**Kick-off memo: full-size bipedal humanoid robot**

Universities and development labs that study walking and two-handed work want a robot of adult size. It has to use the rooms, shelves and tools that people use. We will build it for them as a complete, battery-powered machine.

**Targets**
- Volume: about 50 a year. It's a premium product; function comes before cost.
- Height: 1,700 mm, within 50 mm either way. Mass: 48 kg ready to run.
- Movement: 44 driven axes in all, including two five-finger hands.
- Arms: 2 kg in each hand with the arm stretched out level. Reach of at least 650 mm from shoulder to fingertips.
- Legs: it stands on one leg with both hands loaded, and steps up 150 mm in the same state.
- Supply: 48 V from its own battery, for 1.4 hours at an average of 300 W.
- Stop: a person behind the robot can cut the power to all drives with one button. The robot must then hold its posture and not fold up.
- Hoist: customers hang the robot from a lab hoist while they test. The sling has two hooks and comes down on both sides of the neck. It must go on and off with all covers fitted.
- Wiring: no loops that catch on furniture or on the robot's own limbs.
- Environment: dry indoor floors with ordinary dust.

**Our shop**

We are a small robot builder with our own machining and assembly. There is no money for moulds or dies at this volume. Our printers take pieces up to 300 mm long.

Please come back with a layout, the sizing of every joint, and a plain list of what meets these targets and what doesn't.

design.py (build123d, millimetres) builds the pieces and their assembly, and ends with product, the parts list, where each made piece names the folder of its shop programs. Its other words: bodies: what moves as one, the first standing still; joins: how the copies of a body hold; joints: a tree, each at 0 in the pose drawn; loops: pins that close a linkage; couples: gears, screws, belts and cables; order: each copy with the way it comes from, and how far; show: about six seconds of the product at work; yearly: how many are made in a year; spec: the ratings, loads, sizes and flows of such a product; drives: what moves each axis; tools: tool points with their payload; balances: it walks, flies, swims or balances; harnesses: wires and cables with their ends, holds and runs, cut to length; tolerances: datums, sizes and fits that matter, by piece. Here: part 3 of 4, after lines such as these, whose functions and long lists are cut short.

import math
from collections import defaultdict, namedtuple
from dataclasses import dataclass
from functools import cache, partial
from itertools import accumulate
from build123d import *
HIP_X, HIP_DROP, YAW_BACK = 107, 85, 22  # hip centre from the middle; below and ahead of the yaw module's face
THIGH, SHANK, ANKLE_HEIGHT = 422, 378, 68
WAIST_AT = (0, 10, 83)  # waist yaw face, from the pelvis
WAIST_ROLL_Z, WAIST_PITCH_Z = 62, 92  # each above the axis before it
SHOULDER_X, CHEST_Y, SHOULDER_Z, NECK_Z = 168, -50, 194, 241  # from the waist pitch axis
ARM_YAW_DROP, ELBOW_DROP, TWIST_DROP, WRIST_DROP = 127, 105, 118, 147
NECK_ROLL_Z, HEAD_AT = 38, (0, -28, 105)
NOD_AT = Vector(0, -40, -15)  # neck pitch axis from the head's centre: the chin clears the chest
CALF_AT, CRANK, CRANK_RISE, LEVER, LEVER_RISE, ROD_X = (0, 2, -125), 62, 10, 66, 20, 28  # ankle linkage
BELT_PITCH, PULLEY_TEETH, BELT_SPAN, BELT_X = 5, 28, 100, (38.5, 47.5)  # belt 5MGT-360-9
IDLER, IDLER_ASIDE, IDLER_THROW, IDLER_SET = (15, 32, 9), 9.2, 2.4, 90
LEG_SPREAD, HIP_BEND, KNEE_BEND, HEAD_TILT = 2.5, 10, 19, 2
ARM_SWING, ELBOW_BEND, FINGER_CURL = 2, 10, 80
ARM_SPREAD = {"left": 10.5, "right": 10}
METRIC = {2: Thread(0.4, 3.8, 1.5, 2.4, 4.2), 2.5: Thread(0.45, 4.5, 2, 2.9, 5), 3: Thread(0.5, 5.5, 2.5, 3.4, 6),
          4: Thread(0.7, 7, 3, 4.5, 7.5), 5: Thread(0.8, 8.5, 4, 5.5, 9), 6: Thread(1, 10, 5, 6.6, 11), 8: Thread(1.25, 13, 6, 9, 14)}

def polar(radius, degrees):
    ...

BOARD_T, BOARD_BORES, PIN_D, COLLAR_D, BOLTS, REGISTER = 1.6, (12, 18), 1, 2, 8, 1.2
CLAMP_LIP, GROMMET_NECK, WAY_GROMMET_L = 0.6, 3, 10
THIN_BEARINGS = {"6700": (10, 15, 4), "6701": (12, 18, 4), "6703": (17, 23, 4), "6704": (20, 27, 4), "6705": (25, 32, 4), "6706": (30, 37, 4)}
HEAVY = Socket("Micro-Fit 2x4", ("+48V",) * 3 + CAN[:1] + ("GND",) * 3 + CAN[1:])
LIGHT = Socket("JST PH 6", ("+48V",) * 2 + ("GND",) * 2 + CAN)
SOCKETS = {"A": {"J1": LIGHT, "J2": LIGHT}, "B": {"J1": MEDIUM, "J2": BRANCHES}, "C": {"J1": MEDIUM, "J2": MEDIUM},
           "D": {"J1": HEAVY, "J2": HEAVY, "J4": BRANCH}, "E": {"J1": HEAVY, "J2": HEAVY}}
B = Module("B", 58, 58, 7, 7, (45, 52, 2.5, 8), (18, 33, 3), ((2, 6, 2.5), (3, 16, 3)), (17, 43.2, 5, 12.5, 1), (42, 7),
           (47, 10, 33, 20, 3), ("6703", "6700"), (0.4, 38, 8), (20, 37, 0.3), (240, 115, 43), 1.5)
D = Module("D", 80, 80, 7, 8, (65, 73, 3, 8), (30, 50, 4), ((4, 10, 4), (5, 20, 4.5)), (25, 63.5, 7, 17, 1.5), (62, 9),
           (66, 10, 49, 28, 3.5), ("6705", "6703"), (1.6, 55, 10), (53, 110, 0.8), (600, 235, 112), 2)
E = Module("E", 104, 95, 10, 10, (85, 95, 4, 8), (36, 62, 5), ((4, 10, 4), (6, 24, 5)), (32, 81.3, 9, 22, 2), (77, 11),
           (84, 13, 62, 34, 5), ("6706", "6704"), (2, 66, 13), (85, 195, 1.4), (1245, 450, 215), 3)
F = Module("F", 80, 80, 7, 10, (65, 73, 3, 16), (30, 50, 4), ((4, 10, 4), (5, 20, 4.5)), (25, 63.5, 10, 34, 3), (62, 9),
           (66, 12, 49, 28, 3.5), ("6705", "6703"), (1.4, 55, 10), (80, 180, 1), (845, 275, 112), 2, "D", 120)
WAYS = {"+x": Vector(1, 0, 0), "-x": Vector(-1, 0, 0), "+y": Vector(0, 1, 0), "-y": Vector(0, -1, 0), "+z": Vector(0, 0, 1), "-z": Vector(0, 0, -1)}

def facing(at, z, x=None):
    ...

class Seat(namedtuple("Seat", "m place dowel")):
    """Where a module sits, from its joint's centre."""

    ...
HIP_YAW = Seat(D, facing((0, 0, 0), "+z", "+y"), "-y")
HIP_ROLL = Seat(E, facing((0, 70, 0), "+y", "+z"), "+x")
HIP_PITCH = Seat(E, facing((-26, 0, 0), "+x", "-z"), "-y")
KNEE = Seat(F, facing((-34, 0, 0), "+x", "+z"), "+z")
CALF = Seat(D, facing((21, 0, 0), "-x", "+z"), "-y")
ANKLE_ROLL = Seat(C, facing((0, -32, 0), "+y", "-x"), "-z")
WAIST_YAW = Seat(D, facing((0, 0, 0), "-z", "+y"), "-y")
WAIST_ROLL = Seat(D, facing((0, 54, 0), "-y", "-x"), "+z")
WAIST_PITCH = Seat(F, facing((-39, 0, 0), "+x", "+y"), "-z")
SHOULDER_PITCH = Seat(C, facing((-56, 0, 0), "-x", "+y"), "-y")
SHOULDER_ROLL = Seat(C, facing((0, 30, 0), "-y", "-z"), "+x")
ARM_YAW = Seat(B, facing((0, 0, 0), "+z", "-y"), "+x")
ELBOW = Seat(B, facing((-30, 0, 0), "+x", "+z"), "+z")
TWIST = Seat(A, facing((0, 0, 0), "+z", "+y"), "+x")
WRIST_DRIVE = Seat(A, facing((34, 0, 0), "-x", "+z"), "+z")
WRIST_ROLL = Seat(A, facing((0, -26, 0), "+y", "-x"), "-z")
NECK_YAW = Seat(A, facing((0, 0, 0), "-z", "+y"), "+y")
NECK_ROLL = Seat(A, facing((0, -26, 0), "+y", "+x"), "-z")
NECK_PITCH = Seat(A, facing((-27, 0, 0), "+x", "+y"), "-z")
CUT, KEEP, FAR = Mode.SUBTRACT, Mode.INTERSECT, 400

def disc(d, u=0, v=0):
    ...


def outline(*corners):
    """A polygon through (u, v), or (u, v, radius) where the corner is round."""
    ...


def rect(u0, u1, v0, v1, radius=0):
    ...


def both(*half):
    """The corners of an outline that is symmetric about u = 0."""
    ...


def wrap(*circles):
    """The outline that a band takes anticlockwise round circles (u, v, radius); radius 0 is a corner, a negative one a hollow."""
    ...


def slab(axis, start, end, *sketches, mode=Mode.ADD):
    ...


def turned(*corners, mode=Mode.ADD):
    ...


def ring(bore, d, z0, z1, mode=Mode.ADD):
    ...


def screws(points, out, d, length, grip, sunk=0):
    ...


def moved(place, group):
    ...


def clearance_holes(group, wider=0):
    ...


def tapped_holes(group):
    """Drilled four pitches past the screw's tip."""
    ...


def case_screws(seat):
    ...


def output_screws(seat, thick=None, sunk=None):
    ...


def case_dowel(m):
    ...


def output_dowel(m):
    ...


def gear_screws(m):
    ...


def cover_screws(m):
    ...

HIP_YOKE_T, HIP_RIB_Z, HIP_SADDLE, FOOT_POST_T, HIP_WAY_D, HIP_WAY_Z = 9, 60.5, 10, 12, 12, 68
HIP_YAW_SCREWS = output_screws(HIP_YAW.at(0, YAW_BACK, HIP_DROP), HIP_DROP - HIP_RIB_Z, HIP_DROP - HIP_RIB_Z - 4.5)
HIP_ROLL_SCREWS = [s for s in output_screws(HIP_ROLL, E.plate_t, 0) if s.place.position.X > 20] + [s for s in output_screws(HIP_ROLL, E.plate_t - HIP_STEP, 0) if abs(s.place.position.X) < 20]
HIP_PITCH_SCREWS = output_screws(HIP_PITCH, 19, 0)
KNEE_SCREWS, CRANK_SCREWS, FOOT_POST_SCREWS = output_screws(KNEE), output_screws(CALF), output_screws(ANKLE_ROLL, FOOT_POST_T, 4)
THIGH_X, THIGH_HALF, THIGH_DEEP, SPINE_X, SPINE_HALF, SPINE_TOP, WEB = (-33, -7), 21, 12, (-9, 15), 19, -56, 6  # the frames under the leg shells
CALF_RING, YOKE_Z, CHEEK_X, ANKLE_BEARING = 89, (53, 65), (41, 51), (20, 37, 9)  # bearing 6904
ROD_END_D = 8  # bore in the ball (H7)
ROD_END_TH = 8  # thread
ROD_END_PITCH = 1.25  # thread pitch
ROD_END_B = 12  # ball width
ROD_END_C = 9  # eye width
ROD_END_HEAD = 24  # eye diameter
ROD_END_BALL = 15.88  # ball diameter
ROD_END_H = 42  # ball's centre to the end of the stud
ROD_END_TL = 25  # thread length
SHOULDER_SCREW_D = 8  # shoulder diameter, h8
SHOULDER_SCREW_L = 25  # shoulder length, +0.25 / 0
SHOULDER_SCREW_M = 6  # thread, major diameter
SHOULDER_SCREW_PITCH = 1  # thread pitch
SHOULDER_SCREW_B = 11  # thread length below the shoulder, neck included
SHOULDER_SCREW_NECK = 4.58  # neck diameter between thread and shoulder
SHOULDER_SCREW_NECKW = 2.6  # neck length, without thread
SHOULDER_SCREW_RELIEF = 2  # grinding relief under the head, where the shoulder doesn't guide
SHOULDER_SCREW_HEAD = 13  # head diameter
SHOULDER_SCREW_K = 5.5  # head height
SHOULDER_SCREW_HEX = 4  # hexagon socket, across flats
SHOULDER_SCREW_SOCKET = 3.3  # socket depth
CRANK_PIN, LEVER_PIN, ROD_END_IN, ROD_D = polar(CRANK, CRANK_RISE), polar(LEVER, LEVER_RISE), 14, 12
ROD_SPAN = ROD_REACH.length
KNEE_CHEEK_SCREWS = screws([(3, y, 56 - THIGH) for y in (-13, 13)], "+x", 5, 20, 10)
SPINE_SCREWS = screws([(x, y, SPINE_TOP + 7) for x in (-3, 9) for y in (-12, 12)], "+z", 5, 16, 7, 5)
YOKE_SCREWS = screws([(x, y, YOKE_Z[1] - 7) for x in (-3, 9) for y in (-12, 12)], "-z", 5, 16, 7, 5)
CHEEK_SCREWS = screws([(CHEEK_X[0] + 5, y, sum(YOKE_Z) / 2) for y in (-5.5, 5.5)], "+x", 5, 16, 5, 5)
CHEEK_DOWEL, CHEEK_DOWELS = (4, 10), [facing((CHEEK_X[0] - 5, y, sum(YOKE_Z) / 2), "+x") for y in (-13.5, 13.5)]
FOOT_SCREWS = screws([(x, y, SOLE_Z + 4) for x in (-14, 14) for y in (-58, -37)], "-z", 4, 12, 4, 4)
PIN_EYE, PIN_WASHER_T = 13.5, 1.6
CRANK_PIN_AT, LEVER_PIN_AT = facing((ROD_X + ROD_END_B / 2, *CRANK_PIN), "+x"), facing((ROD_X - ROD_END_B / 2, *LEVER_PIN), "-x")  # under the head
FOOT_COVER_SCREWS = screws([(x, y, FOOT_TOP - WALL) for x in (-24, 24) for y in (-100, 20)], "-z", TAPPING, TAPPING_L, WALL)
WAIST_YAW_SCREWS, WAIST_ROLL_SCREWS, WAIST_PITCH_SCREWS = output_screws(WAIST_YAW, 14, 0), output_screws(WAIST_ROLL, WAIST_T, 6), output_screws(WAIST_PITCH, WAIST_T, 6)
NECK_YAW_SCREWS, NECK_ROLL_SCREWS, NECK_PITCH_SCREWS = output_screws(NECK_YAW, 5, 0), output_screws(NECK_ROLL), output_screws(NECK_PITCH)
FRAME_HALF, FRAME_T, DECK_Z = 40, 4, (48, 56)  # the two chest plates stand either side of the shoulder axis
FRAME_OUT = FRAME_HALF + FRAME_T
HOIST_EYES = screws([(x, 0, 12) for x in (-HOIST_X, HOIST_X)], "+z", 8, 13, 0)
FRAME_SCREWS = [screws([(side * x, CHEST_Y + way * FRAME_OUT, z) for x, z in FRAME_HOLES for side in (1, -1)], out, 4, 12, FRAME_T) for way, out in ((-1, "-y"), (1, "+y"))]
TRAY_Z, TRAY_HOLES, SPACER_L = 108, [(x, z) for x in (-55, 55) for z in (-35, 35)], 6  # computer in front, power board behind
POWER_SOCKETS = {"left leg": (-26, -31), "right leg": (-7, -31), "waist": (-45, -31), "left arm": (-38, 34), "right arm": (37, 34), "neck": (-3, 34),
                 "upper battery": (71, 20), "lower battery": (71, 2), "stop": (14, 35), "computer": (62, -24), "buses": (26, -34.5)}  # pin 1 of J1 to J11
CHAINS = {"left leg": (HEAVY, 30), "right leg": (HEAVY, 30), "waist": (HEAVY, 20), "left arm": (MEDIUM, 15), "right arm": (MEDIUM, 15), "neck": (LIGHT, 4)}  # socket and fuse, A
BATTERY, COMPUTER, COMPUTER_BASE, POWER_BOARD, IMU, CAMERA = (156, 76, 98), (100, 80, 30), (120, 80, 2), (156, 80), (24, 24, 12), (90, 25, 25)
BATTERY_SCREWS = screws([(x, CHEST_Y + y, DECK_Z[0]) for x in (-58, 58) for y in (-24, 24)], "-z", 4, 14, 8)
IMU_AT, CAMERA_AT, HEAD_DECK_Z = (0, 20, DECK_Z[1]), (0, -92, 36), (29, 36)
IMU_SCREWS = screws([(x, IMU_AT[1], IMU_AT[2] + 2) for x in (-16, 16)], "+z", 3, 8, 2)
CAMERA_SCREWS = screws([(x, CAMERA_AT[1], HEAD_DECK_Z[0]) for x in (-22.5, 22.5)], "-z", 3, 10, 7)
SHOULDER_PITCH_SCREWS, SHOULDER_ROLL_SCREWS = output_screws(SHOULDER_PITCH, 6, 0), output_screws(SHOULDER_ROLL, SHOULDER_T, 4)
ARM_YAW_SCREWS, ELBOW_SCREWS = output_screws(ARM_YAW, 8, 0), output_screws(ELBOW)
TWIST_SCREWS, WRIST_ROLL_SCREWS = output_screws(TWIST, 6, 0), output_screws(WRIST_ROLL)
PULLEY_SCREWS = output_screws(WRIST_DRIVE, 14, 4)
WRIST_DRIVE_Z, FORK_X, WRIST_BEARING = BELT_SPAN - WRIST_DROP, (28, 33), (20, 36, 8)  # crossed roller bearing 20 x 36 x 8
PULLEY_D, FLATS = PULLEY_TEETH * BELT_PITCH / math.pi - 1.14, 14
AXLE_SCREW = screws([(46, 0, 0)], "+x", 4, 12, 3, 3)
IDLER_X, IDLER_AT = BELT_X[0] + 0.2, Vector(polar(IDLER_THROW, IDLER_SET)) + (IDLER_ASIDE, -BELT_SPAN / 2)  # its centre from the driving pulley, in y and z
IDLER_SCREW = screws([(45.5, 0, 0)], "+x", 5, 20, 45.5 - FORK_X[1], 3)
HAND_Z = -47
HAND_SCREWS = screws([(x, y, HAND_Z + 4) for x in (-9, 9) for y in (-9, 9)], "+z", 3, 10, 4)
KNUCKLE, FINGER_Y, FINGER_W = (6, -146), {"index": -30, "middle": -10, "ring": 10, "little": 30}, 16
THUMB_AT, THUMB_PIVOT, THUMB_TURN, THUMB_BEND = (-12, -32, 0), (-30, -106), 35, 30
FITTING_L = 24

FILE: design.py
def make_shoulder_screw_screw():
    down = (Align.CENTER, Align.CENTER, Align.MAX)
    with BuildPart() as screw:
        with Locations((0, 0, SHOULDER_SCREW_L + SHOULDER_SCREW_K)):
            Cylinder(SHOULDER_SCREW_HEAD / 2, SHOULDER_SCREW_K, align=down)
        chamfer(screw.edges().group_by(Axis.Z)[-1], 0.04 * SHOULDER_SCREW_HEAD)
        with BuildSketch(Plane.XY.offset(SHOULDER_SCREW_L + SHOULDER_SCREW_K)):
            RegularPolygon(SHOULDER_SCREW_HEX / 2, 6, major_radius=False)
        extrude(amount=-SHOULDER_SCREW_SOCKET, mode=Mode.SUBTRACT)
        with Locations((0, 0, SHOULDER_SCREW_L)):
            Cylinder(0.47 * SHOULDER_SCREW_D, SHOULDER_SCREW_RELIEF, align=down)
        with Locations((0, 0, SHOULDER_SCREW_L - SHOULDER_SCREW_RELIEF)):
            Cylinder(SHOULDER_SCREW_D / 2, SHOULDER_SCREW_L - SHOULDER_SCREW_RELIEF, align=down)  # the ground shoulder
        chamfer(screw.edges().group_by(Axis.Z)[0], 0.03 * SHOULDER_SCREW_D)
        Cylinder(SHOULDER_SCREW_NECK / 2, SHOULDER_SCREW_NECKW, align=down)
        with Locations((0, 0, -SHOULDER_SCREW_NECKW)):
            Cylinder(SHOULDER_SCREW_M / 2, SHOULDER_SCREW_B - SHOULDER_SCREW_NECKW, align=down)  # the thread, at its major diameter
        chamfer(screw.edges().group_by(Axis.Z)[0], 0.6 * SHOULDER_SCREW_PITCH)
    return screw.part


def make_rod_pin_washer():
    with BuildPart() as washer:
        ring(6.4, 12, 0, PIN_WASHER_T)
    return washer.part


def make_rod_pin_nut():
    """ISO 7040, M6, with its locking ring."""
    with BuildPart() as nut:
        with BuildSketch():
            RegularPolygon(5, 6, major_radius=False)
        extrude(amount=7)
        turned((6, 0), (10, 0), (12, 0.8), (12, 4.4), (10, 5.2), (9.4, 5.2), (8, 7), (6, 7), mode=KEEP)
    return nut.part


def make_tapping_screw():
    with BuildPart() as screw:
        turned((0, -9.5), (0.6, -9.5), (2.9, -7.2), (2.9, 0), (5.5, 0), (5.5, 2.4, 1), (0, 2.4))
    return screw.part


def make_eye_bolt():
    """DIN 580, M8."""
    with BuildPart() as bolt:
        turned((0, -13), (8, -13, 0.6), (8, 0), (20, 0), (20, 6, 2), (0, 6))
        with Locations((0, 0, 18.2)):
            Torus(14, 4, rotation=(0, 90, 0))
    return bolt.part


def make_nut(d, flats, height):
    with BuildPart() as nut:
        with BuildSketch():
            RegularPolygon(flats / 2, 6, major_radius=False)
            Circle(d / 2, mode=CUT)
        extrude(amount=height)
    return nut.part


def make_spacer():
    with BuildPart() as spacer:
        ring(3.2, 6, 0, SPACER_L)
    return spacer.part


def make_tie_mount():
    with BuildPart() as base:
        case((8, 8, 3), 1)
        slab("y", -5, 5, rect(-1.6, 1.6, 0.8, 2.1), mode=CUT)
    return base.part


def make_rod_end_body():
    with BuildPart() as body:
        with Locations(Location((0, 0, 0), (90, 0, 0))):
            Cylinder(ROD_END_HEAD / 2, ROD_END_C)
        fillet(body.edges().filter_by(GeomType.CIRCLE), ROD_END_C * 0.15)
        with BuildSketch(Plane.XZ):  # half of the neck and stud, turned about z
            with BuildLine():
                Polyline((0, -ROD_END_BALL / 4 - ROD_END_HEAD / 4), (ROD_END_TH * 0.58, -ROD_END_BALL / 4 - ROD_END_HEAD / 4), (ROD_END_TH * 0.56, -ROD_END_HEAD / 2 - ROD_END_PITCH), (ROD_END_TH / 2, ROD_END_TL - ROD_END_H), (ROD_END_TH / 2, ROD_END_PITCH - ROD_END_H), (ROD_END_TH / 2 - ROD_END_PITCH * 0.7, -ROD_END_H), (0, -ROD_END_H), close=True)
            make_face()
        revolve(axis=Axis.Z)
        with Locations(Location((0, ROD_END_C / 2, 0), (90, 0, 0)), Location((0, -ROD_END_C / 2, 0), (90, 0, 0))):
            Cylinder(ROD_END_BALL * 0.35 + ROD_END_HEAD * 0.15, ROD_END_C * 0.1, mode=Mode.SUBTRACT)  # the race lies a little below the eye's faces
        Sphere(ROD_END_BALL / 2 + 0.03, mode=Mode.SUBTRACT)
    return body.part


def make_rod_end_ball():
    with BuildPart() as ball:
        Sphere(ROD_END_BALL / 2)
        Box(ROD_END_BALL, ROD_END_B, ROD_END_BALL, mode=Mode.INTERSECT)
        with Locations(Location((0, 0, 0), (90, 0, 0))):
            Cylinder(ROD_END_D / 2, ROD_END_B, mode=Mode.SUBTRACT)
    return ball.part


def make_wrist_belt():
    """About the driving pulley; its teeth are left off"""
    with BuildPart() as belt:
        for depth, mode in ((1.7, Mode.ADD), (0.05, CUT)):
            radius = PULLEY_D / 2 + depth
            slab("x", IDLER_X, IDLER_X + IDLER[2], wrap((0, 0, radius), (0, -BELT_SPAN, radius), (IDLER_AT.X, IDLER_AT.Y, depth - 1.75 - IDLER[1] / 2)), mode=mode)
    return belt.part


def case(size, radius=3):
    slab("z", 0, size[2], rect(-size[0] / 2, size[0] / 2, -size[1] / 2, size[1] / 2, radius))


def make_battery():
    with BuildPart() as pack:
        case(BATTERY, 6)
        tapped_holes(moved(Pos(0, -CHEST_Y, -DECK_Z[1]), BATTERY_SCREWS))
    return pack.part


def make_computer():
    with BuildPart() as computer:
        case(COMPUTER)
        case(COMPUTER_BASE)
        slab("z", 0, COMPUTER_BASE[2], *[disc(METRIC[3].clear, *p) for p in TRAY_HOLES], mode=CUT)
        slab("z", COMPUTER[2] - 10, COMPUTER[2], disc(44), *[rect(x - 2, x + 2, -50, 50) for x in (-42, -35, -28, 28, 35, 42)], mode=CUT)  # fan well and fins
        slab("z", 0, COMPUTER[2] - 1, disc(18))
    return computer.part


def make_attitude_sensor():
    with BuildPart() as sensor:
        case(IMU)
        case((40, IMU[1], 2))
        clearance_holes(moved(Pos(*IMU_AT).inverse(), IMU_SCREWS))
    return sensor.part


def make_depth_camera():
    width, depth, height = CAMERA
    with BuildPart() as camera:
        slab("y", -depth / 2, depth / 2, rect(-width / 2, width / 2, 0, height, 11))
        slab("y", -depth / 2, 1 - depth / 2, *[disc(10, x, height / 2) for x in (-32, -17, 12, 32)], mode=CUT)
        tapped_holes(moved(Pos(*CAMERA_AT).inverse(), CAMERA_SCREWS))
    return camera.part


@cache
def make_hand_frame():
    """Cuff, back of the hand and the knuckle pin. The palm faces -x."""
    x, z = KNUCKLE
    with BuildPart() as frame:
        slab("z", HAND_Z - 8, HAND_Z, rect(-19, 19, -36, 36, 14))
        slab("x", 14, 19, outline(*both((41, z - 4, 4), (41, -85, 30), (22, HAND_Z - 8))))
        for y in (-41, 39):
            slab("y", y, y + 2, wrap((x, z, 5), (14, z - 2, 0), (14, z + 8, 0)))
        slab("y", -41, 41, disc(3, x, z))
        tapped_holes(HAND_SCREWS)
    return frame.part


@cache
def make_palm():
    """It holds the six linear actuators."""
    x, y, _ = THUMB_AT
    with BuildPart() as palm:
        slab("x", -16, 14, outline(*both((40, KNUCKLE[1] + 9, 5), (40, -80, 30), (34, HAND_Z - 8))))
        slab("z", -96, -62, rect(-30, x + 10, -50, y + 10), mode=CUT)
        slab("z", -98, -60, disc(4, x, y))
    return palm.part


def make_thumb_base():
    x, z = THUMB_PIVOT
    with BuildPart() as base:
        slab("z", -95.9, -62.1, disc(18))
        slab("y", -8.5, 8.5, outline((-2, -63), (-12, -63), (x - 8, z + 10), (x + 10, z + 10.5), (-2, -95)))
        for y in (-10.5, 8.2):
            slab("y", y, y + 2.3, wrap((x, z, 6), (x + 8, z + 22, 6)))
        slab("y", -10, 10, disc(3, x, z))
        slab("z", -100, -60, disc(4.1), mode=CUT)
    return base.part


def make_phalanx(size):
    with BuildPart() as phalanx:
        slab("y", -FINGER_W / 2, FINGER_W / 2, wrap((0, 0, 7), (-6, -size[0], 0), (6, -size[0], 0)))
        slab("y", -FINGER_W, FINGER_W, disc(3.1), mode=CUT)
    return phalanx.part


def make_fingertip(size):
    first, second, bend = size
    u, v = polar(second - 8, -90 - bend)
    with BuildPart() as tip:
        slab("y", -FINGER_W / 2, FINGER_W / 2, wrap((6, -first, 0), (-6, -first, 0), (u, v - first - 4, 6), (0, -first - 5, 6.5)))
        fillet([e for e in tip.edges() if abs(e.center().Y) > 1 and e.center().Z < -first - 0.1], 3)
    return tip.part


def make_panel_fitting(*head):
    """The stop button, the main switch or the charge socket: a head on a neck of M16 x 1."""
    with BuildPart() as fitting:
        turned((0, -FITTING_L), (14, -FITTING_L), (14, -12), (16, -12), (16, 0), *head, (0, head[-1][1]))
    return fitting.part


def make_stop_button():
    return make_panel_fitting((22, 0), (22, 8), (30, 8), (30, 20, 4))


def make_main_switch():
    return make_panel_fitting((19, 0), (19, 2, 1), (13, 2), (13, 3.5, 0.5))


def make_charge_socket():
    return make_panel_fitting((19, 0), (19, 2), (15.5, 2), (15.5, 7), (13, 7), (13, -2))


# ---------------------------------------------------------------- what goes where, and in which order
pieces, places, bodies = {}, defaultdict(list), defaultdict(list)
joins, joints, couples, loops, drives, tools, harnesses = [], [], [], [], [], [], []
order = []
bench = [order]  # the list of steps that is being filled

ALLOY, BRIGHT, WHITE, BLACK = "aluminium 7075-T6", "aluminium", "white paint", "black paint"
SHAFT_STEEL = "alloy steel 42CrMo4"  # hardened to 48 HRC and ground, for the seal's lip
SPEED = 180


def made(name, material=ALLOY, finish=BRIGHT, **more):
    pieces.setdefault(name, {"folder": name.lower().replace(" ", "_"), "material": material, "finish": finish, **more})
    return name


def bought(name, sold_as, material=None, finish=None, grams=None, tapped=()):
    entry = {"bought": sold_as, "material": material, "finish": finish, "grams": grams, "threads": [
        {"male": False, "d": s.d, "pitch": METRIC[s.d].pitch, "from": xyz((s.place * Pos(0, 0, -s.grip)).position), "to": xyz((s.place * Pos(0, 0, -s.length - 0.4)).position)} for s in tapped]}
    pieces.setdefault(name, {key: value for key, value in entry.items() if value})
    return name


def xyz(vector):
    return [round(v, 5) for v in vector]


def step(copies, way, travel=40, **more):
    bench[-1].append({"put": [copies] if isinstance(copies, str) else copies, **(more or {"from": xyz(way), "travel": travel})})
    return copies


def begin():
    """What follows is built aside."""
    bench.append([])


def finish(name, way, travel=60, **more):
    steps = bench.pop()
    if len(steps) > 1:
        order.append({"group": name, "steps": steps})
    step("@" + name if len(steps) > 1 else steps[0]["put"], way, travel, **more)


def join(how, first, *others):
    joins.extend([first, other, how] for other in others)


class Link:
    """A body in its place. Sizes are given for the left side; side = -1 mirrors them."""

    def __init__(self, name, pose, side=1):
        self.name, self.pose, self.side = name, pose, side

    def flip(self, vector):
        v = WAYS[vector] if isinstance(vector, str) else Vector(vector)
        return Vector(self.side * v.X, v.Y, v.Z)

    def point(self, *at):
        return (self.pose * Pos(self.flip(at))).position

    def way(self, way):
        return (self.pose * Pos(self.flip(way))).position - self.pose.position

    def place(self, local):
        plane = Plane(local)
        return self.pose * Plane(self.flip(plane.origin), x_dir=self.flip(plane.x_dir), z_dir=self.flip(plane.z_dir)).location

    def at(self, *centre, side=None):
        """The same body, seen from another of its joints."""
        other = Link(self.name, self.pose, side or self.side)
        other.pose = self.pose * Pos(other.flip(centre))
        return other

    def put(self, piece, place):
        places[piece].append(place)
        bodies[self.name].append(f"{piece}-{len(places[piece])}")
        return bodies[self.name][-1]

    def shared(self, piece, even="y"):
        """A piece that serves both sides, because it is symmetric along that axis."""
        turn = {"x": Rot(0, 0, 0), "y": Rot(0, 0, 180), "z": Rot(0, 180, 0)}[even if self.side < 0 else "x"]
        return self.put(piece, self.pose * turn)

    def handed(self, name, *look, kind=made):
        return self.put(kind(("Left " if self.side > 0 else "Right ") + name, *look), self.pose)

    def hinge(self, joint, body, axis, limits=None, angle=0):
        """The next body. Limits count from straight, and the stance has the joint at angle. The controller keeps them, and keeps the limbs apart."""
        about = self.flip(axis) * self.side
        joints.append({"name": joint, "type": "hinge", "on": self.name, "moves": body, "at": xyz(self.pose.position), "axis": xyz(self.way(axis) * self.side)})
        if limits:
            joints[-1]["range"] = [limit - angle for limit in limits]
        return Link(body, self.pose * Location((0, 0, 0), about, angle), self.side)

    def screw(self, group, deep=0):
        """All cap screws are of class 12.9, come with a locking patch, and are tightened to 0.5, 1, 1.8, 4, 8 and 14 N m from M2 to M6, or to a third of that on printed pieces."""
        d, length = group[0].d, group[0].length
        piece = bought(f"Screw M{d}x{length}, thread lock", f"ISO4762 M{d}x{length} 12.9", finish="blackened steel") if d in METRIC else bought("Tapping screw", f"TAPPING {d}x{length}")
        return step([self.put(piece, self.place(s.place)) for s in group], self.way(Plane(group[0].place).z_dir), length + group[0].sunk + deep + 1)


def fit_bush(link, seat, bore, place):
    bush = bought(f"Cable bush {bore}", f"flanged nylon cable bush for a hole of {bore}", "pa6", "black plastic", round(bore / 60, 1))
    join("glue", seat, step(link.put(bush, place), Plane(place).z_dir))


def fit_dowel(link, tight_in, d, length, place, way):
    join("press", step(link.put(bought(f"Dowel {d}x{length}", f"ISO2338 {d}x{length}"), place), way, length + 1), tight_in)


def fit_plug(unit):
    m = unit.m
    piece = bought(f"Cover plug {m.opening}", f"rubber blanking plug, for a hole of {m.opening}", "rubber NBR", "black rubber", round(m.opening / 25, 1))
    join("press", unit.cover, step(unit.holder.put(piece, unit.place * Pos(0, 0, m.length)), Plane(unit.place).z_dir, 4))


Fitted = namedtuple("Fitted", "m place board cover holder")

def fit_module(joint, seat, holder, driven, output_joint=None, deep=0, **way_in):
    """Builds a module aside, puts it into the holder's ring from behind, and screws it fast.

    On the bench its driver stores the angle at which a jig holds the two dowels in line. The links' reamed holes carry that zero into the robot.
    """
    m, place = seat.m, holder.place(seat.place)
    rear, output_joint = Plane(place).z_dir, output_joint or joint
    turning = next(j for j in joints if j["name"] == output_joint)
    rotor, output = Link(joint + " rotor", place), driven.place(seat.output)
    clocked = Pos(place.position - output.position) * output
    joints.append({"name": rotor.name, "type": "hinge", "on": holder.name, "moves": rotor.name, "at": xyz(place.position), "axis": turning["axis"]})

    def put(link, name, *entry, z=0, kind=bought, size=m.size, **more):
        return link.put(kind(f"{name} {size}", *entry, **more), (clocked if link is driven else place) * Pos(0, 0, z))

    def bearing(number, z, inside=rotor, outside=holder):
        bore, d, width = THIN_BEARINGS[number]
        return [link.put(bought(f"Bearing {number} {part} ring", f"ball bearing {number}-2RS, {bore} x {d} x {width}", "bearing steel", "bright steel", round(bore * share, 1)), place * Pos(0, 0, z))
                for link, part, share in ((inside, "inner", 0.1), (outside, "outer", 0.17))]

    gear = f"strain wave reducer, {'short cup' if m.rear == m.size else 'full-length high-torque'} unit {m.gear[0]}, {m.ratio} to 1, pinned to its sealed crossed roller bearing"
    motor = f"frameless torque motor {m.stator_d} x {m.stack}, bore {m.motor[3]}, {m.torque[2]} N m, 48 V"
    brake = f"hollow spring-applied brake {m.brake[0]} N m, 48 V"
    gear_g, motor_g, brake_g = m.grams
    ring_g, spline_g, inner_g, cup_g, cam_g = (round(share * gear_g) for share in ((0.42, 0.17, 0.22, 0.035, 0.155) if m.rear == m.size else (0.44, 0.16, 0.17, 0.05, 0.18)))
    own = Seat(m, Location(), "+x")
    begin()
    housing = step(put(holder, "Motor housing", kind=made), rear)
    stator = step(put(holder, "Stator", motor, "laminated silicon steel, copper", "copper", round(0.74 * motor_g)), rear)
    begin()
    shaft = step(put(rotor, "Motor shaft", SHAFT_STEEL, "blackened steel", kind=made), rear)
    magnets = step(put(rotor, "Rotor", motor, "steel ring with neodymium magnets", "nickel", round(0.26 * motor_g)), -rear)
    front, back = step(bearing(m.bearings[0], m.z_front), -rear), step(bearing(m.bearings[0], m.z_rear), rear)
    finish(joint + " shaft", rear)
    shield = step(put(holder, "End shield", kind=made), rear)
    seal = step(put(holder, "Grease seal", f"NBR lip seal G {m.shaft_d} x {m.seal_d} x {m.seal_w}", "rubber NBR", "black rubber", round(m.shaft_d / 10, 1), z=m.z_seal, size=m.shaft_d), -rear)
    # Cam and brake hub are pressed on while the shaft's other end is still open to the anvil
    cam = step(put(rotor, "Wave generator", gear, "bearing steel", "bright steel", cam_g), -rear)
    hub = step(put(rotor, "Brake hub", brake, "steel", "bright steel", round(m.shaft_d / 5)), rear)
    coil, _ = step([put(holder, "Brake magnet", brake, "steel, copper", "zinc steel", round(0.88 * brake_g)), put(rotor, "Brake disc", brake, "steel with friction linings", "grey steel", round(0.06 * brake_g))], rear)
    motor_ring = step(put(rotor, "Motor encoder ring", f"magnet ring of the motor encoder on a steel cup, bore {m.shaft_d}", "steel, bonded ferrite", "dark grey plastic", round(m.shaft_d / 4),
                          z=m.z_magnet, size=m.shaft_d), rear)
    outputs = [s._replace(grip=m.z_case, length=m.z_cup - 0.4) for s in output_screws(own, 1, 1)]
    # Dowel and flange are pressed into the loose gear unit: a hollow anvil in the open cup backs the output ring at the cup's boss, so rollers and diaphragm stay unloaded
    begin()
    inner, cup, outer_ring, _ = step([
        put(driven, "Crossed roller inner ring", gear, "bearing steel", "bright steel", inner_g, outputs),
        put(driven, "Flexspline", gear, "alloy steel", "bright steel", cup_g),
        put(holder, "Crossed roller outer ring", gear, "bearing steel", "blackened steel", ring_g, [s._replace(length=s.length + 1) for s in case_screws(own)]),
        put(holder, "Circular spline", gear, "ductile iron", "grey steel", spline_g)], -rear)
    d, length, proud = m.dowels[1]
    fit_dowel(driven, inner, d, length, clocked * output_dowel(m) * Pos(0, 0, -proud), -rear)
    begin()
    flange = step(put(driven, "Output flange", kind=made, size=m.rear), rear)
    tube = step(put(driven, "Cable tube", kind=made), rear)
    finish(joint + " output", -rear, m.length)
    finish(joint + " gear", -rear, m.length)
    inside = Link(holder.name, place)
    inside.screw(gear_screws(m))
    d, length, proud = m.dowels[0]
    fit_dowel(holder, outer_ring, d, length, place * case_dowel(m) * Pos(0, 0, m.z_case - proud), -rear)
    guide = step(bearing(m.bearings[1], m.z_guide, driven, rotor), rear)
    output_ring = step(put(driven, "Output encoder ring", f"magnet ring of the absolute output encoder on a steel hub, bore {m.tube_d}", "steel, bonded ferrite", "dark grey plastic", round(m.tube_d / 6),
                           z=m.z_magnet, size=m.tube_d), rear)
    fit_bush(driven, tube, m.tube_d - 2, clocked * Pos(0, 0, m.z_track))
    board = step(put(holder, "Driver board", "FR4", "black plastic", z=m.z_board, kind=made, size=m.rear), rear)
    cover = step(put(holder, "Rear cover", z=m.z_cover, kind=made, size=m.rear), rear)
    inside.screw(cover_screws(m))
    finish(joint + " module", rear, **way_in)
    holder.screw(case_screws(seat), deep)
    join("press", housing, seal)
    join("press", shaft, front[0], back[0], cam, hub)
    join("press", flange, inner, tube)
    join("glue", housing, stator, front[1])
    join("glue", shaft, magnets, motor_ring, guide[1])
    join("glue", shield, back[1], coil)
    join("glue", tube, guide[0], output_ring)
    join("solder", board, stator, coil)
    couples.append({"follows": rotor.name, "drive": output_joint, "ratio": -m.ratio if turning["on"] == holder.name else m.ratio, "between": [cam, cup], "unit": True})
    drives.append({"joint": joint, "by": [stator, magnets], "rated": m.torque[0], "peak": m.torque[1], "speed": SPEED, "brake": True})
    return Fitted(m, place, board, cover, holder)


def fit_bearing(name, sold_as, inner_link, outer_link, local, grams=0):
    return [link.put(bought(f"{name} {part} ring", sold_as, "bearing steel", "bright steel", share * grams), inner_link.place(local))
            for link, part, share in ((inner_link, "inner", 0.25), (outer_link, "outer", 0.75))]


def ankle_linkage(toe_up):
    """How far the crank has swung down, and how far the rod's top leans back."""
    lower = Vector(polar(LEVER, LEVER_RISE - toe_up)) - (CALF_AT[1], SHANK + CALF_AT[2])
    rise = math.degrees(math.atan2(lower.Y, lower.X) + math.acos((lower.length ** 2 + CRANK ** 2 - ROD_SPAN ** 2) / (2 * lower.length * CRANK)))
    return CRANK_RISE - rise, math.degrees(math.asin((polar(CRANK, rise)[0] - lower.X) / ROD_SPAN))


def build_leg(pelvis, name, side):
    top = pelvis.at(HIP_X, 0, 0, side=side)
    yoke = top.hinge(name + " hip yaw", name + " hip yoke", "+z", (-19, 19)).at(0, -YAW_BACK, -HIP_DROP)
    cross = yoke.hinge(name + " hip roll", name + " hip cross", "-y", (-32, 36), LEG_SPREAD)
    thigh = cross.hinge(name + " hip pitch", name + " thigh", "-x", (-40, 87), HIP_BEND)
    knee = thigh.at(0, 0, -THIGH)
    shank = knee.hinge(name + " knee", name + " shank", "+x", (-5, 103), KNEE_BEND)
    calf, ankle, toe_up = shank.at(*CALF_AT), shank.at(0, 0, -SHANK), KNEE_BEND - HIP_BEND
    gimbal = ankle.hinge(name + " ankle pitch", name + " ankle gimbal", "-x", (-42, 58), toe_up)
    foot = gimbal.hinge(name + " ankle roll", name + " foot", "+y", (-20, 20), LEG_SPREAD)
    swing, lean = ankle_linkage(toe_up)
    crank = calf.hinge(name + " ankle crank", name + " ankle crank", "-x", None, swing)
    rod = crank.at(ROD_X, *CRANK_PIN).hinge(name + " push rod", name + " push rod", "+x", None, swing - lean)
    loops.append({"between": [rod.name, gimbal.name], "at": xyz(gimbal.point(ROD_X, *LEVER_PIN)), "axis": xyz(gimbal.way("+x"))})

    units = [fit_module(name + " hip yaw", HIP_YAW, top, yoke)]
    step(yoke.shared(made("Hip yoke"), "x"), yoke.way("-z"))
    yoke.screw(HIP_YAW_SCREWS)
    units.append(fit_module(name + " hip roll", HIP_ROLL, yoke, cross))
    step(cross.shared(made("Hip cross"), "z"), cross.way("-y"))
    cross.screw(HIP_ROLL_SCREWS)
    begin()
    step(thigh.shared(made("Thigh frame")), thigh.way("+x"))
    units.append(fit_module(name + " hip pitch", HIP_PITCH, thigh, cross))
    units.append(fit_module(name + " knee", KNEE, knee, shank))
    step(knee.handed("knee cheek", ALLOY, "grey anodised aluminium"), knee.way("+x"))
    thigh.screw(KNEE_CHEEK_SCREWS)
    finish(thigh.name, thigh.way("+x"), 90)
    cross.screw(HIP_PITCH_SCREWS)

    begin()
    step(shank.handed("shank frame"), shank.way("+x"))
    step(shank.shared(made("Knee bracket")), shank.way("+z"))
    shank.screw(SPINE_SCREWS)
    bridge = step(ankle.shared(made("Ankle yoke")), ankle.way("-z"))
    ankle.screw(YOKE_SCREWS)
    for place in (ankle.place(Rot(0, 0, turn) * dowel) for turn in (0, 180) for dowel in CHEEK_DOWELS):
        fit_dowel(ankle, bridge, *CHEEK_DOWEL, place, Plane(place).z_dir)
    units.append(fit_module(name + " ankle pitch", CALF, calf, crank, crank.name))
    step(crank.handed("ankle crank"), crank.way("+x"))
    crank.screw(CRANK_SCREWS)
    finish(shank.name, None, path=[xyz(shank.way("-x") * 6), xyz(shank.way("-z") * 100)])
    shank.screw(KNEE_SCREWS)

    cheeks = [step(ankle.put(made("Ankle cheek"), ankle.place(Rot(0, 0, 180))), ankle.way("-x"))]
    ankle.screw(moved(Rot(0, 0, 180), CHEEK_SCREWS))
    begin()
    sleeve = step(gimbal.handed("ankle gimbal"), gimbal.way("+z"))
    units.append(fit_module(name + " ankle roll", ANKLE_ROLL, gimbal, foot, travel=110))
    rings = [step(fit_bearing("Bearing 6904", "ball bearing 6904-2RS, 20 x 37 x 9, 3.7 kN static", gimbal, ankle, facing(WAYS[way] * (CHEEK_X[0] - 0.5), way), 36), gimbal.way(way)) for way in ("-x", "+x")]
    finish(gimbal.name, gimbal.way("+x"))
    cheeks.append(step(ankle.shared("Ankle cheek"), ankle.way("+x")))
    ankle.screw(CHEEK_SCREWS)
    for (inner, outer), cheek in zip(rings, cheeks):
        join("press", inner, sleeve)
        join("glue", outer, cheek)

    begin()
    step(rod.put(made("Push rod"), rod.pose * Pos(0, 0, -ROD_SPAN / 2)), rod.way("+x"))
    for local, way, pin in ((Rot(0, 0, 90), "+z", crank), (Pos(0, 0, -ROD_SPAN) * Rot(180, 0, 90), "-z", gimbal)):
        sold_as = "rod end M8, male, right-hand, bore 8, 10 kN"
        begin()
        step([rod.put(bought("Rod end", sold_as, "steel", "zinc steel", 22), rod.pose * local), pin.put(bought("Rod end ball", sold_as, "bearing steel", "bright steel", 10), rod.pose * local)], rod.way(way))
        nut = step(rod.put(bought("Lock nut", "ISO4035 M8"), rod.pose * local * Pos(0, 0, ROD_END_IN - ROD_END_H)), -rod.way(way))
        finish("rod end with " + nut, rod.way(way))
    pieces["Rod end"]["threads"] = [{"male": True, "d": ROD_END_TH, "pitch": ROD_END_PITCH, "from": [0, 0, -ROD_END_H], "to": [0, 0, ROD_END_TL - ROD_END_H]}]
    finish(rod.name, rod.way("+y"))
    for link, pin in ((crank, CRANK_PIN_AT), (gimbal, LEVER_PIN_AT)):
        out, far_side = link.way(Plane(pin).z_dir), pin * Pos(0, 0, -ROD_END_B - PIN_EYE) * Rot(180, 0, 0)
        piece = bought("Shoulder screw, thread lock", f"shoulder screw {SHOULDER_SCREW_D} x {SHOULDER_SCREW_L}, M6, ISO 7379, 12.9", "alloy steel 12.9", "blackened steel", 17)
        pieces[piece]["threads"] = [{"male": True, "d": 6, "pitch": 1, "from": [0, 0, -SHOULDER_SCREW_NECKW], "to": [0, 0, -SHOULDER_SCREW_B]}]
        step(link.put(piece, link.place(pin * Pos(0, 0, -SHOULDER_SCREW_L))), out, SHOULDER_SCREW_L + SHOULDER_SCREW_B + 1)
        step(link.put(bought("Rod pin washer", "ISO7089 M6"), link.place(far_side)), -out, 12)
        step(link.put(bought("Rod pin nut", "ISO7040 M6"), link.place(far_side * Pos(0, 0, PIN_WASHER_T))), -out, 12)  # 8 N m clamp the ball to the eye

    begin()
    plate = step(foot.shared(made("Foot plate"), "x"), foot.way("+z"))
    step(foot.shared(made("Foot post"), "x"), foot.way("+z"))
    foot.screw(FOOT_SCREWS)
    step(foot.shared(made("Foot cover", "PA12", WHITE), "x"), foot.way("+z"), 110)
    foot.screw(FOOT_COVER_SCREWS)
    join("glue", plate, step(foot.put(made("Sole", "rubber", "grey rubber"), foot.pose * Pos(0, 0, -ANKLE_HEIGHT)), foot.way("-z")))
    finish(foot.name, foot.way("-y"), 120)
    foot.screw(FOOT_POST_SCREWS)
    return Leg(name, units, top, yoke, cross, thigh, shank, gimbal)


def build_hand(hand, name):
    sold_as = f"{name} five-finger hand with 6 linear actuators on self-locking screws and their encoders, 24 V, converter from 48 V and CAN terminator in the cuff"
    parts = [hand.handed("hand frame", sold_as, "aluminium", BRIGHT, 120, HAND_SCREWS, kind=bought), hand.handed("palm", sold_as, "plastic", "black plastic", 290, kind=bought)]

    def digit(parent, fixed, joint, kind, limits, angle, turn):
        """A linear actuator in the palm bends both joints of a digit by links."""
        link = parent.hinge(joint, joint, "-y" if turn else "+y", limits, angle)
        parts.extend(link.put(bought(f"{name.title()} {piece}", sold_as, material, look, grams), link.place(Rot(0, 0, turn)))
                     for piece, material, look, grams in ((kind, "aluminium", BRIGHT, 14), (kind + " tip", "plastic", "black plastic", 8)))
        drives.append({"joint": joint, "by": [fixed, parts[-2]], "rated": 0.8, "peak": 1.2, "speed": 100})

    for finger, y in FINGER_Y.items():
        digit(hand.at(KNUCKLE[0], y, KNUCKLE[1]), parts[0], f"{name} {finger} finger", "finger", (0, 85), FINGER_CURL, 0)
    base = hand.at(*THUMB_AT).hinge(name + " thumb turn", name + " thumb base", "+z", (0, 75), THUMB_TURN)
    parts.append(base.shared(bought(name.title() + " thumb base", sold_as, "plastic", "black plastic", 20)))
    drives.append({"joint": name + " thumb turn", "by": [parts[1], parts[-1]], "rated": 0.8, "peak": 1.2, "speed": 100})
    digit(base.at(THUMB_PIVOT[0], 0, THUMB_PIVOT[1]), parts[-1], name + " thumb", "thumb", (-45, 10), -THUMB_BEND, 180)
    tools.append({"on": parts[1], "at": xyz(hand.point(-16, 0, -115)), "payload_kg": 2})
    step(parts, hand.way("-z"))


def build_arm(torso, name, side):
    shoulder = torso.at(SHOULDER_X, CHEST_Y, SHOULDER_Z, side=side)
    bracket = shoulder.hinge(name + " shoulder pitch", name + " shoulder", "-x", (-170, 170), ARM_SWING)
    upper = bracket.hinge(name + " shoulder roll", name + " upper arm", "-y", (-10, 150), ARM_SPREAD[name])
    seam = upper.at(0, 0, -ARM_YAW_DROP)
    lower = seam.hinge(name + " arm yaw", name + " elbow bracket", "+z", (-150, 150))
    elbow = lower.at(0, 0, -ELBOW_DROP)
    forearm = elbow.hinge(name + " elbow", name + " forearm", "-x", (0, 120), ELBOW_BEND)
    cuff = forearm.at(0, 0, -TWIST_DROP)
    fork = cuff.hinge(name + " forearm twist", name + " wrist fork", "+z", (-113, 113))
    wrist, motor = fork.at(0, 0, -WRIST_DROP), fork.at(0, 0, WRIST_DRIVE_Z)
    gimbal = wrist.hinge(name + " wrist pitch", name + " wrist gimbal", "-x", (-90, 90))
    pulley = motor.hinge(name + " drive pulley", name + " drive pulley", "-x")
    hand = gimbal.hinge(name + " wrist roll", name + " hand", "+y", (-35, 90))  # outward the belt case ends it

    begin()
    step(shoulder.shared(made("Shoulder mount"), "z"), shoulder.way("+x"))
    units = [fit_module(name + " shoulder pitch", SHOULDER_PITCH, shoulder, bracket)]
    step(bracket.shared(made("Shoulder bracket"), "z"), bracket.way("+x"))
    bracket.screw(SHOULDER_PITCH_SCREWS)
    begin()
    step(upper.shared(made("Upper arm link"), "x"), upper.way("+y"))
    units.append(fit_module(name + " arm yaw", ARM_YAW, seam, lower, path=[xyz(upper.way("+z") * (B.z_case + B.dowels[1][2] + 0.5)), xyz(upper.way("-y") * 80)]))
    units.insert(1, fit_module(name + " shoulder roll", SHOULDER_ROLL, upper, bracket))
    finish(upper.name, upper.way("-y"), 80)
    bracket.screw(SHOULDER_ROLL_SCREWS)
    wire_shoulder(name, *units[:2], bracket)
    finish(name + " shoulder mount", shoulder.way("+x"), 80)
    for group in FRAME_SCREWS:
        torso.screw([s for s in group if side * s.place.position.X > 100])
    step(lower.shared(made("Elbow bracket")), lower.way("-z"))
    lower.screw(ARM_YAW_SCREWS)
    units.append(fit_module(name + " elbow", ELBOW, elbow, forearm, deep=20))
    begin()
    step(forearm.shared(made("Forearm link")), forearm.way("+x"))
    units.append(fit_module(name + " forearm twist", TWIST, cuff, fork))
    finish(forearm.name, None, path=[xyz(forearm.way("-x") * 4), xyz(forearm.way("-z") * 60)])
    forearm.screw(ELBOW_SCREWS)

    frame = step(fork.shared(made("Wrist fork")), fork.way("-z"))
    fork.screw(TWIST_SCREWS)
    units.append(fit_module(name + " wrist pitch", WRIST_DRIVE, motor, pulley, pulley.name))
    inner, outer = step(fit_bearing("Wrist bearing", "crossed roller bearing 20 x 36 x 8, 3.1 kN", gimbal, wrist, facing((FORK_X[0], 0, 0), "+x"), 40), wrist.way("-x"))
    begin()
    sleeve = step(gimbal.shared(made("Wrist gimbal"), "z"), gimbal.way("+z"))
    units.append(fit_module(name + " wrist roll", WRIST_ROLL, gimbal, hand))
    finish(gimbal.name, gimbal.way("-x"), 20)
    join("press", inner, sleeve)
    join("press", outer, frame)
    wheels = [step(pulley.shared(made("Drive pulley")), pulley.way("+x"))]
    pulley.screw(PULLEY_SCREWS)
    belt = step(motor.shared(bought("Wrist belt", "timing belt 5MGT-360-9", "rubber", "black rubber", 12)), motor.way("+x"))
    wheels.append(step(gimbal.shared(made("Wrist pulley")), gimbal.way("+x")))
    gimbal.screw(AXLE_SCREW)
    stud, centre = motor.at(0, side * IDLER_ASIDE, -BELT_SPAN / 2), motor.at(0, side * IDLER_AT.X, IDLER_AT.Y)
    idler = centre.hinge(name + " belt idler", name + " belt idler", "-x")
    begin()
    eccentric = step(stud.put(made("Idler eccentric"), stud.pose * Rot(0, 0, 90 - 90 * side) * Rot(IDLER_SET, 0, 0)), stud.way("+x"))
    inner, outer = step(fit_bearing("Bearing 6002", "BEARING 6002", centre, idler, facing((IDLER_X, 0, 0), "+x")), stud.way("+x"))
    finish(idler.name, stud.way("+x"))
    stud.screw(IDLER_SCREW)
    join("glue", inner, eccentric)
    couples.append({"follows": idler.name, "drive": name + " wrist pitch", "between": [outer, wheels[1]], "belt": belt, "crossed": True})
    couples.append({"follows": pulley.name, "drive": name + " wrist pitch", "between": wheels, "belt": belt})
    begin()
    step(hand.shared(made("Hand adapter"), "x"), hand.way("+z"))
    build_hand(hand, name)
    hand.screw(HAND_SCREWS)
    finish(hand.name, hand.way("-y"))
    hand.screw(WRIST_ROLL_SCREWS)
    return Arm(name, units, bracket, upper, lower, forearm, fork, gimbal, hand)


def build_waist(pelvis):
    top = pelvis.at(*WAIST_AT)
    yoke = top.hinge("waist yaw", "waist yoke", "+z", (-42, 42))
    centre = yoke.at(0, 0, WAIST_ROLL_Z)
    cross = centre.hinge("waist roll", "waist cross", "+y", (-20, 20))
    upper = cross.at(0, 0, WAIST_PITCH_Z)
    torso = upper.hinge("waist pitch", "torso", "+x", (-20, 20))
    units = [fit_module("waist yaw", WAIST_YAW, top, yoke, travel=90)]
    step(yoke.shared(made("Waist yoke")), yoke.way("+z"))
    yoke.screw(WAIST_YAW_SCREWS)
    units.append(fit_module("waist roll", WAIST_ROLL, centre, cross))
    step(cross.shared(made("Waist cross")), cross.way("+y"))
    cross.screw(WAIST_ROLL_SCREWS)
    begin()
    step(torso.shared(made("Torso base")), torso.way("+z"))
    at = Pos(0, CHEST_Y, DECK_Z[1])
    step(torso.put(bought("Battery", "lithium-ion battery pack 13S2P of high-drain 21700 cells, 48 V 10 Ah, 90 A, with protection board, thermistor, switch input, charge port and two XT90 sockets", "plastic", "dark blue plastic", 2200, moved(at.inverse(), BATTERY_SCREWS)), torso.pose * at), torso.way("+z"))
    torso.screw(BATTERY_SCREWS)
    units.append(fit_module("waist pitch", WAIST_PITCH, torso, cross))
    finish("torso base", torso.way("+x"))
    upper.screw(WAIST_PITCH_SCREWS)
    step(torso.put(bought("Attitude sensor", "inertial measurement unit, USB, 5 V", "aluminium", "orange paint", 20), torso.pose * Pos(*IMU_AT)), torso.way("+z"))
    torso.screw(IMU_SCREWS)
    for group, y, way in zip(FRAME_SCREWS, (-FRAME_OUT, FRAME_HALF), ("-y", "+y")):
        step(torso.put(made("Chest plate", "aluminium 6061-T6"), torso.pose * Pos(0, CHEST_Y + y, 0)), torso.way(way), 8)
        torso.screw([s for s in group if s.place.position.Z < DECK_Z[1]])
    front, back = facing((0, CHEST_Y - FRAME_OUT, TRAY_Z), "-y"), facing((0, CHEST_Y + FRAME_OUT, TRAY_Z), "+y", "-x")
    step(torso.put(bought("Computer", "embedded computer 12 V 25 W with heat sink, fan and six CAN ports", "aluminium", "black paint", 380), torso.pose * front), torso.way("-y"))
    torso.screw(moved(front, screws([(*p, 2) for p in TRAY_HOLES], "+z", 3, 6, 2)))
    step([torso.put(bought("Spacer", f"aluminium spacer 3.2 x 6 x {SPACER_L}", "aluminium", BRIGHT, 0.4), torso.pose * back * Pos(*p)) for p in TRAY_HOLES], torso.way("+y"))
    step(torso.put(made("Power board", "FR4", "green plastic"), torso.pose * back * Pos(0, 0, SPACER_L)), torso.way("+y"))
    torso.screw(moved(back, screws([(*p, SPACER_L + BOARD_T) for p in TRAY_HOLES], "+z", 3, 12, SPACER_L + BOARD_T)))
    return Spine(units, yoke, cross, torso)


def build_neck(torso):
    top = torso.at(0, CHEST_Y, NECK_Z)
    yoke = top.hinge("neck yaw", "neck yoke", "+z", (-60, 60))
    centre = yoke.at(0, 0, NECK_ROLL_Z)
    cross = centre.hinge("neck roll", "neck cross", "+y", (-20, 20), HEAD_TILT)
    upper = cross.at(*NOD_AT + HEAD_AT)
    nod = upper.hinge("neck pitch", "head", "+x", (-30, 30))
    head = nod.at(*-NOD_AT)
    begin()
    step(top.shared(made("Neck mount")), top.way("+z"))
    units = [fit_module("neck yaw", NECK_YAW, top, yoke)]
    step([top.put(bought("Eye bolt", "eye bolt DIN580 M8, 140 kg", "steel C15E", "zinc steel", 55), top.pose * s.place) for s in HOIST_EYES], top.way("+z"), 15)
    pieces["Eye bolt"]["threads"] = [{"male": True, "d": 8, "pitch": 1.25, "from": [0, 0, 0], "to": [0, 0, -HOIST_EYES[0].length]}]
    step(yoke.shared(made("Neck yoke")), yoke.way("+z"))
    yoke.screw(NECK_YAW_SCREWS)
    units.append(fit_module("neck roll", NECK_ROLL, centre, cross))
    wire_neck_yaw(*units, yoke)
    finish("neck mount", top.way("+z"), 70)
    for group in FRAME_SCREWS:
        torso.screw(group[-2:])
    step(cross.shared(made("Neck cross")), cross.way("-y"))
    cross.screw(NECK_ROLL_SCREWS)
    begin()
    step(head.shared(made("Head carrier")), head.way("+z"))
    units.append(fit_module("neck pitch", NECK_PITCH, nod, cross))
    at = Pos(*CAMERA_AT)
    step(head.put(bought("Depth camera", "stereo depth camera 90 x 25 x 25, USB, 5 V", "aluminium", "dark grey paint", 72, moved(at.inverse(), CAMERA_SCREWS)), head.pose * at), head.way("+z"))
    head.screw(CAMERA_SCREWS)
    finish("head carrier", head.way("+x"))
    upper.screw(NECK_PITCH_SCREWS)
    return Spine(units, yoke, cross, head)


# Free lengths of each lead, from plug to hold to plug
FREE_LENGTHS = {
    "upper battery lead": [150], "lower battery lead": [150], "computer supply": [75, 105], "bus leads": [110, 125], "attitude cable": [150, 100], "camera cable": [46, 240, 55],
    "waist feed": [120], "waist pitch lead": [18, 150, 205, 18], "waist roll lead": [90, 134, 65],
    "left leg feed": [125, 195, 200, 105], "right leg feed": [150, 195, 200, 105], "hip yaw lead": [19, 145, 90], "hip roll lead": [23, 157, 148, 23],
    "thigh lead": [135, 120, 130], "knee lead": [19, 133, 48], "ankle lead": [14, 148, 55, 75, 165, 17],
    "arm feed": [95], "shoulder pitch lead": [17, 125, 104, 17], "shoulder roll lead": [36], "arm yaw lead": [14, 114, 73], "elbow lead": [14, 115, 80],
    "twist lead": [12, 85, 22], "wrist lead": [105, 170, 42], "hand lead": [12, 60],
    "neck feed": [100], "neck yaw lead": [12, 120, 35], "neck roll lead": [12, 99, 139, 12],
    "stop lead": [80], "main switch lead": [125], "charge socket lead": [125]}


# ---------------------------------------------------------------- wiring
# Rails. 48 V from the pack (54.6 V full) on two AWG10 a pole through the 80 A fuse; the main switch wakes the pack's protection board.
#   Drives: behind two contactors of 90 A, each held in by one contact of the stop button. A clamp burns braking energy above 58 V.
#   At rated torque and full speed, 85 % efficient and on a part-used pack of 42 V, a module takes 0.9 A (A), 2.6 (B), 4.4 (C), 7 (D), 10.6 (F) or 12.3 A (E), a hand 1.3 A.
#   Six chains, each with a slow fuse that its wires and contacts bear, feed the drives that work together at that point without end:
#     leg 30 A: hip pitch, knee and ankle pitch 29.9 A;  waist 20 A: pitch and one more 17.6 A;  arm 15 A: shoulder, arm yaw and elbow 14.1 A;  neck 4 A: all three 2.7 A.
#   The fuses pass twice their rating for the second that a peak lasts: hip and knee at peak torque and full speed take 52 A, both legs 104 A.
#   Where a lead gets thinner, the driver board has a fuse for it: 8 A after ankle pitch (4.4 A) and arm yaw (6.6 A), 4 A after the elbow (3.9 A).
#   Each chain is one CAN bus on a twisted pair, with 120 ohms at its two ends: in the computer, and in the hand or on the last driver board,
#   whose solder jumper is closed (ankle roll, waist yaw, neck pitch).
#   12 V, 2.5 A for the computer and its fan, taken ahead of the contactors. Camera and attitude sensor take 5 V from its USB.
# In each module the driver board is soldered to the pins of motor and brake, reads both encoder rings, and holds the brake open at half voltage.
# Its heat goes through its clamped rim into the housing. Each hand has its own drivers.
# A lead that crosses a joint is held on both sides of it. From a clamp through the cable tube to the next tie its wires lie loose, so that each twists by itself.

# Wires a pole, their kind, and the bore of the clamp that squeezes the bundle
Lead = namedtuple("Lead", "count wire bore")
LEG_FEED, LEG_LEAD, WAIST_LEAD = Lead(3, "AWG16 PTFE", None), Lead(3, "AWG18 silicone", 6.5), Lead(3, "AWG20 PTFE", 3.9)
ARM_LEAD, BRANCH_LEAD, LIGHT_LEAD = Lead(5, "AWG24 silicone", 5), Lead(3, "AWG24 silicone", 3.9), Lead(2, "AWG24 silicone", 3.2)


def last(link, piece):
    return [copy for copy in bodies[link.name] if piece.lower() in copy.lower()][-1]


def tie(link, piece, at, along):
    return {"tie": last(link, piece), "at": xyz(link.point(*at)), "along": xyz(link.way(along).normalized())}


def tape(link, piece, at, along):
    hold = tie(link, piece, at, along)
    return {"by": "tape", "on": hold.pop("tie"), **hold}


def mount(link, piece, at, out, along):
    """An adhesive mount for a cable tie."""
    name = bought("Tie mount", "adhesive cable tie mount 8 x 8", "pa6", "black plastic", 0.2)
    join("glue", last(link, piece), step(link.put(name, link.place(facing(at, out, along))), link.way(out), 4))


def led(link, *points):
    return [link.point(*point) for point in points]


def in_module(unit, *points):
    """Points (x, z) in a module, z from the level of its plugs."""
    level = unit.m.z_cover + (3.7 if unit.m.large else 2.4)
    return [(unit.place * Pos(x, 0, level + z)).position for x, z in points]


def outer(unit):
    """The outer socket and the way out of it."""
    return [{"board": unit.board, "ref": "J1", "fitted_in_place": True}, *in_module(unit, (unit.m.outer_mouth + (14 if unit.m.large else 6), 0))]


def grip(link, name, hole, lead, seat, place, middle):
    """A rubber strain relief. It is stretched over the wires before their housing goes on, and then pressed into its seat."""
    copy = link.put(bought(f"{name} {hole}x{lead.bore}", f"rubber strain relief grommet, 70 Shore A, bore {lead.bore}, for a hole of {hole}", "rubber NBR", "black rubber", round(hole / 25, 1)), place)
    join("press", seat, copy)
    return {"by": copy, "after": copy, "at": xyz((place * Pos(0, 0, middle)).position), "along": xyz(Plane(place).z_dir)}


def bore(unit, lead, ref="J2"):
    """An inner socket, reached through the cover's opening, the clamp in the board, and the way through the cable tube to the output face. The housing goes on after threading."""
    clamp = grip(unit.holder, "Lead clamp", unit.m.board_bore, lead, unit.board, unit.place * Pos(0, 0, unit.m.z_board), -0.4 * lead.bore)
    return [{"board": unit.board, "ref": ref, "fitted_in_place": True}, clamp, *in_module(unit, (0, -unit.m.z_cover - 2))]


def rear(unit, lead=None):
    """The inner socket and the way out through the cover, whose grommet grips a lead that moves."""
    way = [grip(unit.holder, "Cover grommet", unit.m.opening, lead, unit.cover, unit.place * Pos(0, 0, unit.m.length), GROMMET_NECK / 2)] if lead else in_module(unit, (0, 6))
    return [{"board": unit.board, "ref": "J2", "fitted_in_place": True}, *way]


def plug(link, piece, kind, at, out, row, **more):
    return {"on": last(link, piece), "by": kind, "at": xyz(link.point(*at)), "out": xyz(link.way(out)), "row": xyz(link.way(row)), **more}


def power(name):
    return {"board": "Power board-1", "ref": f"J{list(POWER_SOCKETS).index(name) + 1}", "keyed": "numbered sleeves"}


def harness(name, way, cover=None, **cores):
    """Runs from end a from hold to hold to end b, laid after the last step so far."""
    lengths, holds, runs = iter(FREE_LENGTHS.get(name) or FREE_LENGTHS[name.split(" ", 1)[1]]), {}, []
    via = ["a", next(lengths)]
    for item in way[1:-1]:
        if isinstance(item, dict):
            label = f"t{len(holds) + 1}"
            holds[label] = item
            runs.append([*via, label])
            via = [label, next(lengths)]
        else:
            via.append(xyz(item))
    clamps = {label: hold for label, hold in holds.items() if "after" in hold}
    runs = [{"via": run, "cover": cover} if cover and not {run[0], run[-1]} & set(clamps) else run for run in (*runs, [*via, "b"])]
    harnesses.append({"name": name, "after": bench[-1][-1]["put"][0], "ends": {"a": way[0], "b": way[-1]}, "holds": holds, "runs": runs, **cores})
    for clamp in clamps.values():
        step(clamp["by"], clamp["along"], 15)


def bus(name, start, way, end, amps, lead, source="+48V", chain=None):
    """48 V and CAN from one socket of a chain to the next. source: the net that feeds it, if that has a fuse on a driver board."""
    def socket(at):
        board = at.get("board", "").split("-")[0]
        return CHAINS[chain][0] if board == "Power board" else SOCKETS[board[-1]][at["ref"]] if board else LIGHT

    def pins(at, net):
        return [pin for pin, other in enumerate(socket(at).nets, 1) if other == net][:lead.count]

    k = chain and list(CHAINS).index(chain) + 1
    names = {"+48V": f"+48V_{k}", "CANH": f"CANH{k}", "CANL": f"CANL{k}"} if chain else {"+48V": source}
    share = round(amps / lead.count, 2)
    cores = {"+48V": (lead.wire + " red", share), "GND": (lead.wire + " black", share), "CANH": ("AWG28 silicone yellow", 0.05), "CANL": ("AWG28 silicone green", 0.05)}
    wires = [[net if names.get(net, net) == net else f"{names[net]}>{net}", f"a.{a}", f"b.{b}", *kind]
             for net, kind in cores.items() for a, b in zip(pins(start[0], source if net == "+48V" else net), pins(end[0], net), strict=True)]
    first, second = (at | ({"amps": 12.5, "mm2": 1.35} if socket(at) == HEAVY else {}) for at in (start[0], end[0]))
    harness(name, [first, *start[1:], *way, *reversed(end[1:]), second], "twisted", wires=wires)


WAIST_COVER_X = WAIST_PITCH.place.position.X + F.length


def wire_waist(waist, pelvis):
    (yaw, roll, pitch), yoke, cross, torso = waist
    under = pelvis.at(*WAIST_AT).at(0, 0, -D.length)
    mount(torso, "Rear cover D", (WAIST_COVER_X, 28, 4), "+x", "+z")
    mount(yoke, "Waist yoke", (-25.5, 0.7, 6), "+z", "+x")
    mount(under, "Rear cover D", (0, 28, 0), "-z", "+y")
    bus("waist feed", [power("waist")], led(torso, (46, 38, 70), (52, 68, 30)), outer(pitch), 20, WAIST_LEAD, chain="waist")
    bus("waist pitch lead", bore(pitch, WAIST_LEAD), [*led(cross, (-56, 8, 88)), tie(cross, "Waist cross", (-53.5, 30, 62), (0, 1, -1)), *led(cross, (-55, 62, 40), (-36, 73, 26), (-8, 75, 6))],
        bore(roll, WAIST_LEAD), 14.1, WAIST_LEAD)
    bus("waist roll lead", outer(roll), [*led(yoke, (-60, -14, 42), (-46, 0, 14)), tie(yoke, "Tie mount", (-25.5, 0.7, 11.2), "+x"), *led(yoke, (-9, 2, 7), (-2, 4, -10), (0, 4, -68)),
                                         *led(under, (0, 10, -3)), tie(under, "Tie mount", (0, 28, -5.2), "+y"), *led(under, (0, 58, -9))], outer(yaw), 7, WAIST_LEAD)
    mount(yoke, "Waist yoke", (25.5, 0, 6), "+z", "+x")  # for the feeds of the legs

def wire_leg(leg, waist):
    name, (yaw, roll, pitch, knee, calf, ankle), top, yoke, cross, thigh, shank, gimbal = leg
    torso, hub, y = waist.top, waist.yoke, 3.1 * top.side
    mount(top, "Pelvis bridge", (-56, 28, 30), "+y", "+z")
    mount(thigh, "Thigh frame", (THIGH_X[1], 0, -160), "+x", "+z")
    mount(shank, "shank frame", (SPINE_X[1], 12, -294), "+x", "+y")
    bus(name + " leg feed", [power(name + " leg")], [
        *led(torso, (22 + 3 * y, 46 - 2 * y, 80), (64, 40 + y, 50)), tie(torso, "Tie mount", (WAIST_COVER_X + 6.1, 28 + y, 4), "-z"),
        *led(hub, (68, 14 + y, 110), (52, y, 55), (45, y, 22)), tie(hub, "Tie mount", (25.5, y, 12.1), "-x"), *led(hub, (3, y, -8), (y, -2, -56), (y, -1, -76)),
        *led(top, (-90, 16, -12), (-64, 32, 2)), tie(top, "Tie mount", (-56, 34.1, 30), "+z"), *led(top, (-40, 52, 62), (-16, 66, 72))], outer(yaw), 30, LEG_FEED, chain=name + " leg")
    way = yoke.place(Pos(0, 0, HIP_WAY_Z) * HIP_ROLL.place * Pos(0, 0, E.z_case + HIP_SADDLE))
    grommet = grip(yoke, "Way grommet", HIP_WAY_D, LEG_LEAD, last(yoke, "Hip yoke"), way, -WAY_GROMMET_L / 2)
    bus(name + " hip yaw lead", bore(yaw, LEG_LEAD), [*led(yoke, (0, 32, 72), (0, 60, 69)), grommet, *led(yoke, (0, 146, 70))], outer(roll), 30, LEG_LEAD)
    bus(name + " hip roll lead", bore(roll, LEG_LEAD), [*led(cross, (-12, 61, 0), (-38, 60, 0), (-47, 55, 0)), tie(cross, "Hip cross", (-48.6, 41, 0), "-y"), *led(cross, (-47, 8, 0))],
        bore(pitch, LEG_LEAD), 30, LEG_LEAD)
    bus(name + " thigh lead", outer(pitch), [*led(thigh, (52, 0, -90)), tie(thigh, "Tie mount", (-0.4, 0, -160), "-z"), tie(thigh, "Thigh frame", (-3.4, 0, -275), "-z"),
                                            *led(thigh, (38, 0, -345))], outer(knee), 22, LEG_LEAD)
    bus(name + " knee lead", bore(knee, LEG_LEAD), [tie(shank, "Knee bracket", (-43.6, 0, -38), "-z"), *led(shank, (-41, 0, -56))], outer(calf), 11.4, LEG_LEAD)
    bus(name + " ankle lead", bore(calf, BRANCH_LEAD, "J4"), [
        *led(shank, (36, -4, -134), (33, -14, -160)), tape(shank, "shank frame", (SPINE_X[1] + 2.2, -16, -180), "-z"), tie(shank, "shank frame", (SPINE_X[1] + 2.3, 0, -229), "-z"),
        *led(shank, (18, 4, -270)), tie(shank, "Tie mount", (SPINE_X[1] + 5.2, 12, -294), "+y"), *led(gimbal, (8, 60, 44), (2, 62, 8))], rear(ankle, BRANCH_LEAD), 4.4, BRANCH_LEAD, "FUSED_8A")
    for unit in (yaw, roll, pitch, knee):
        fit_plug(unit)
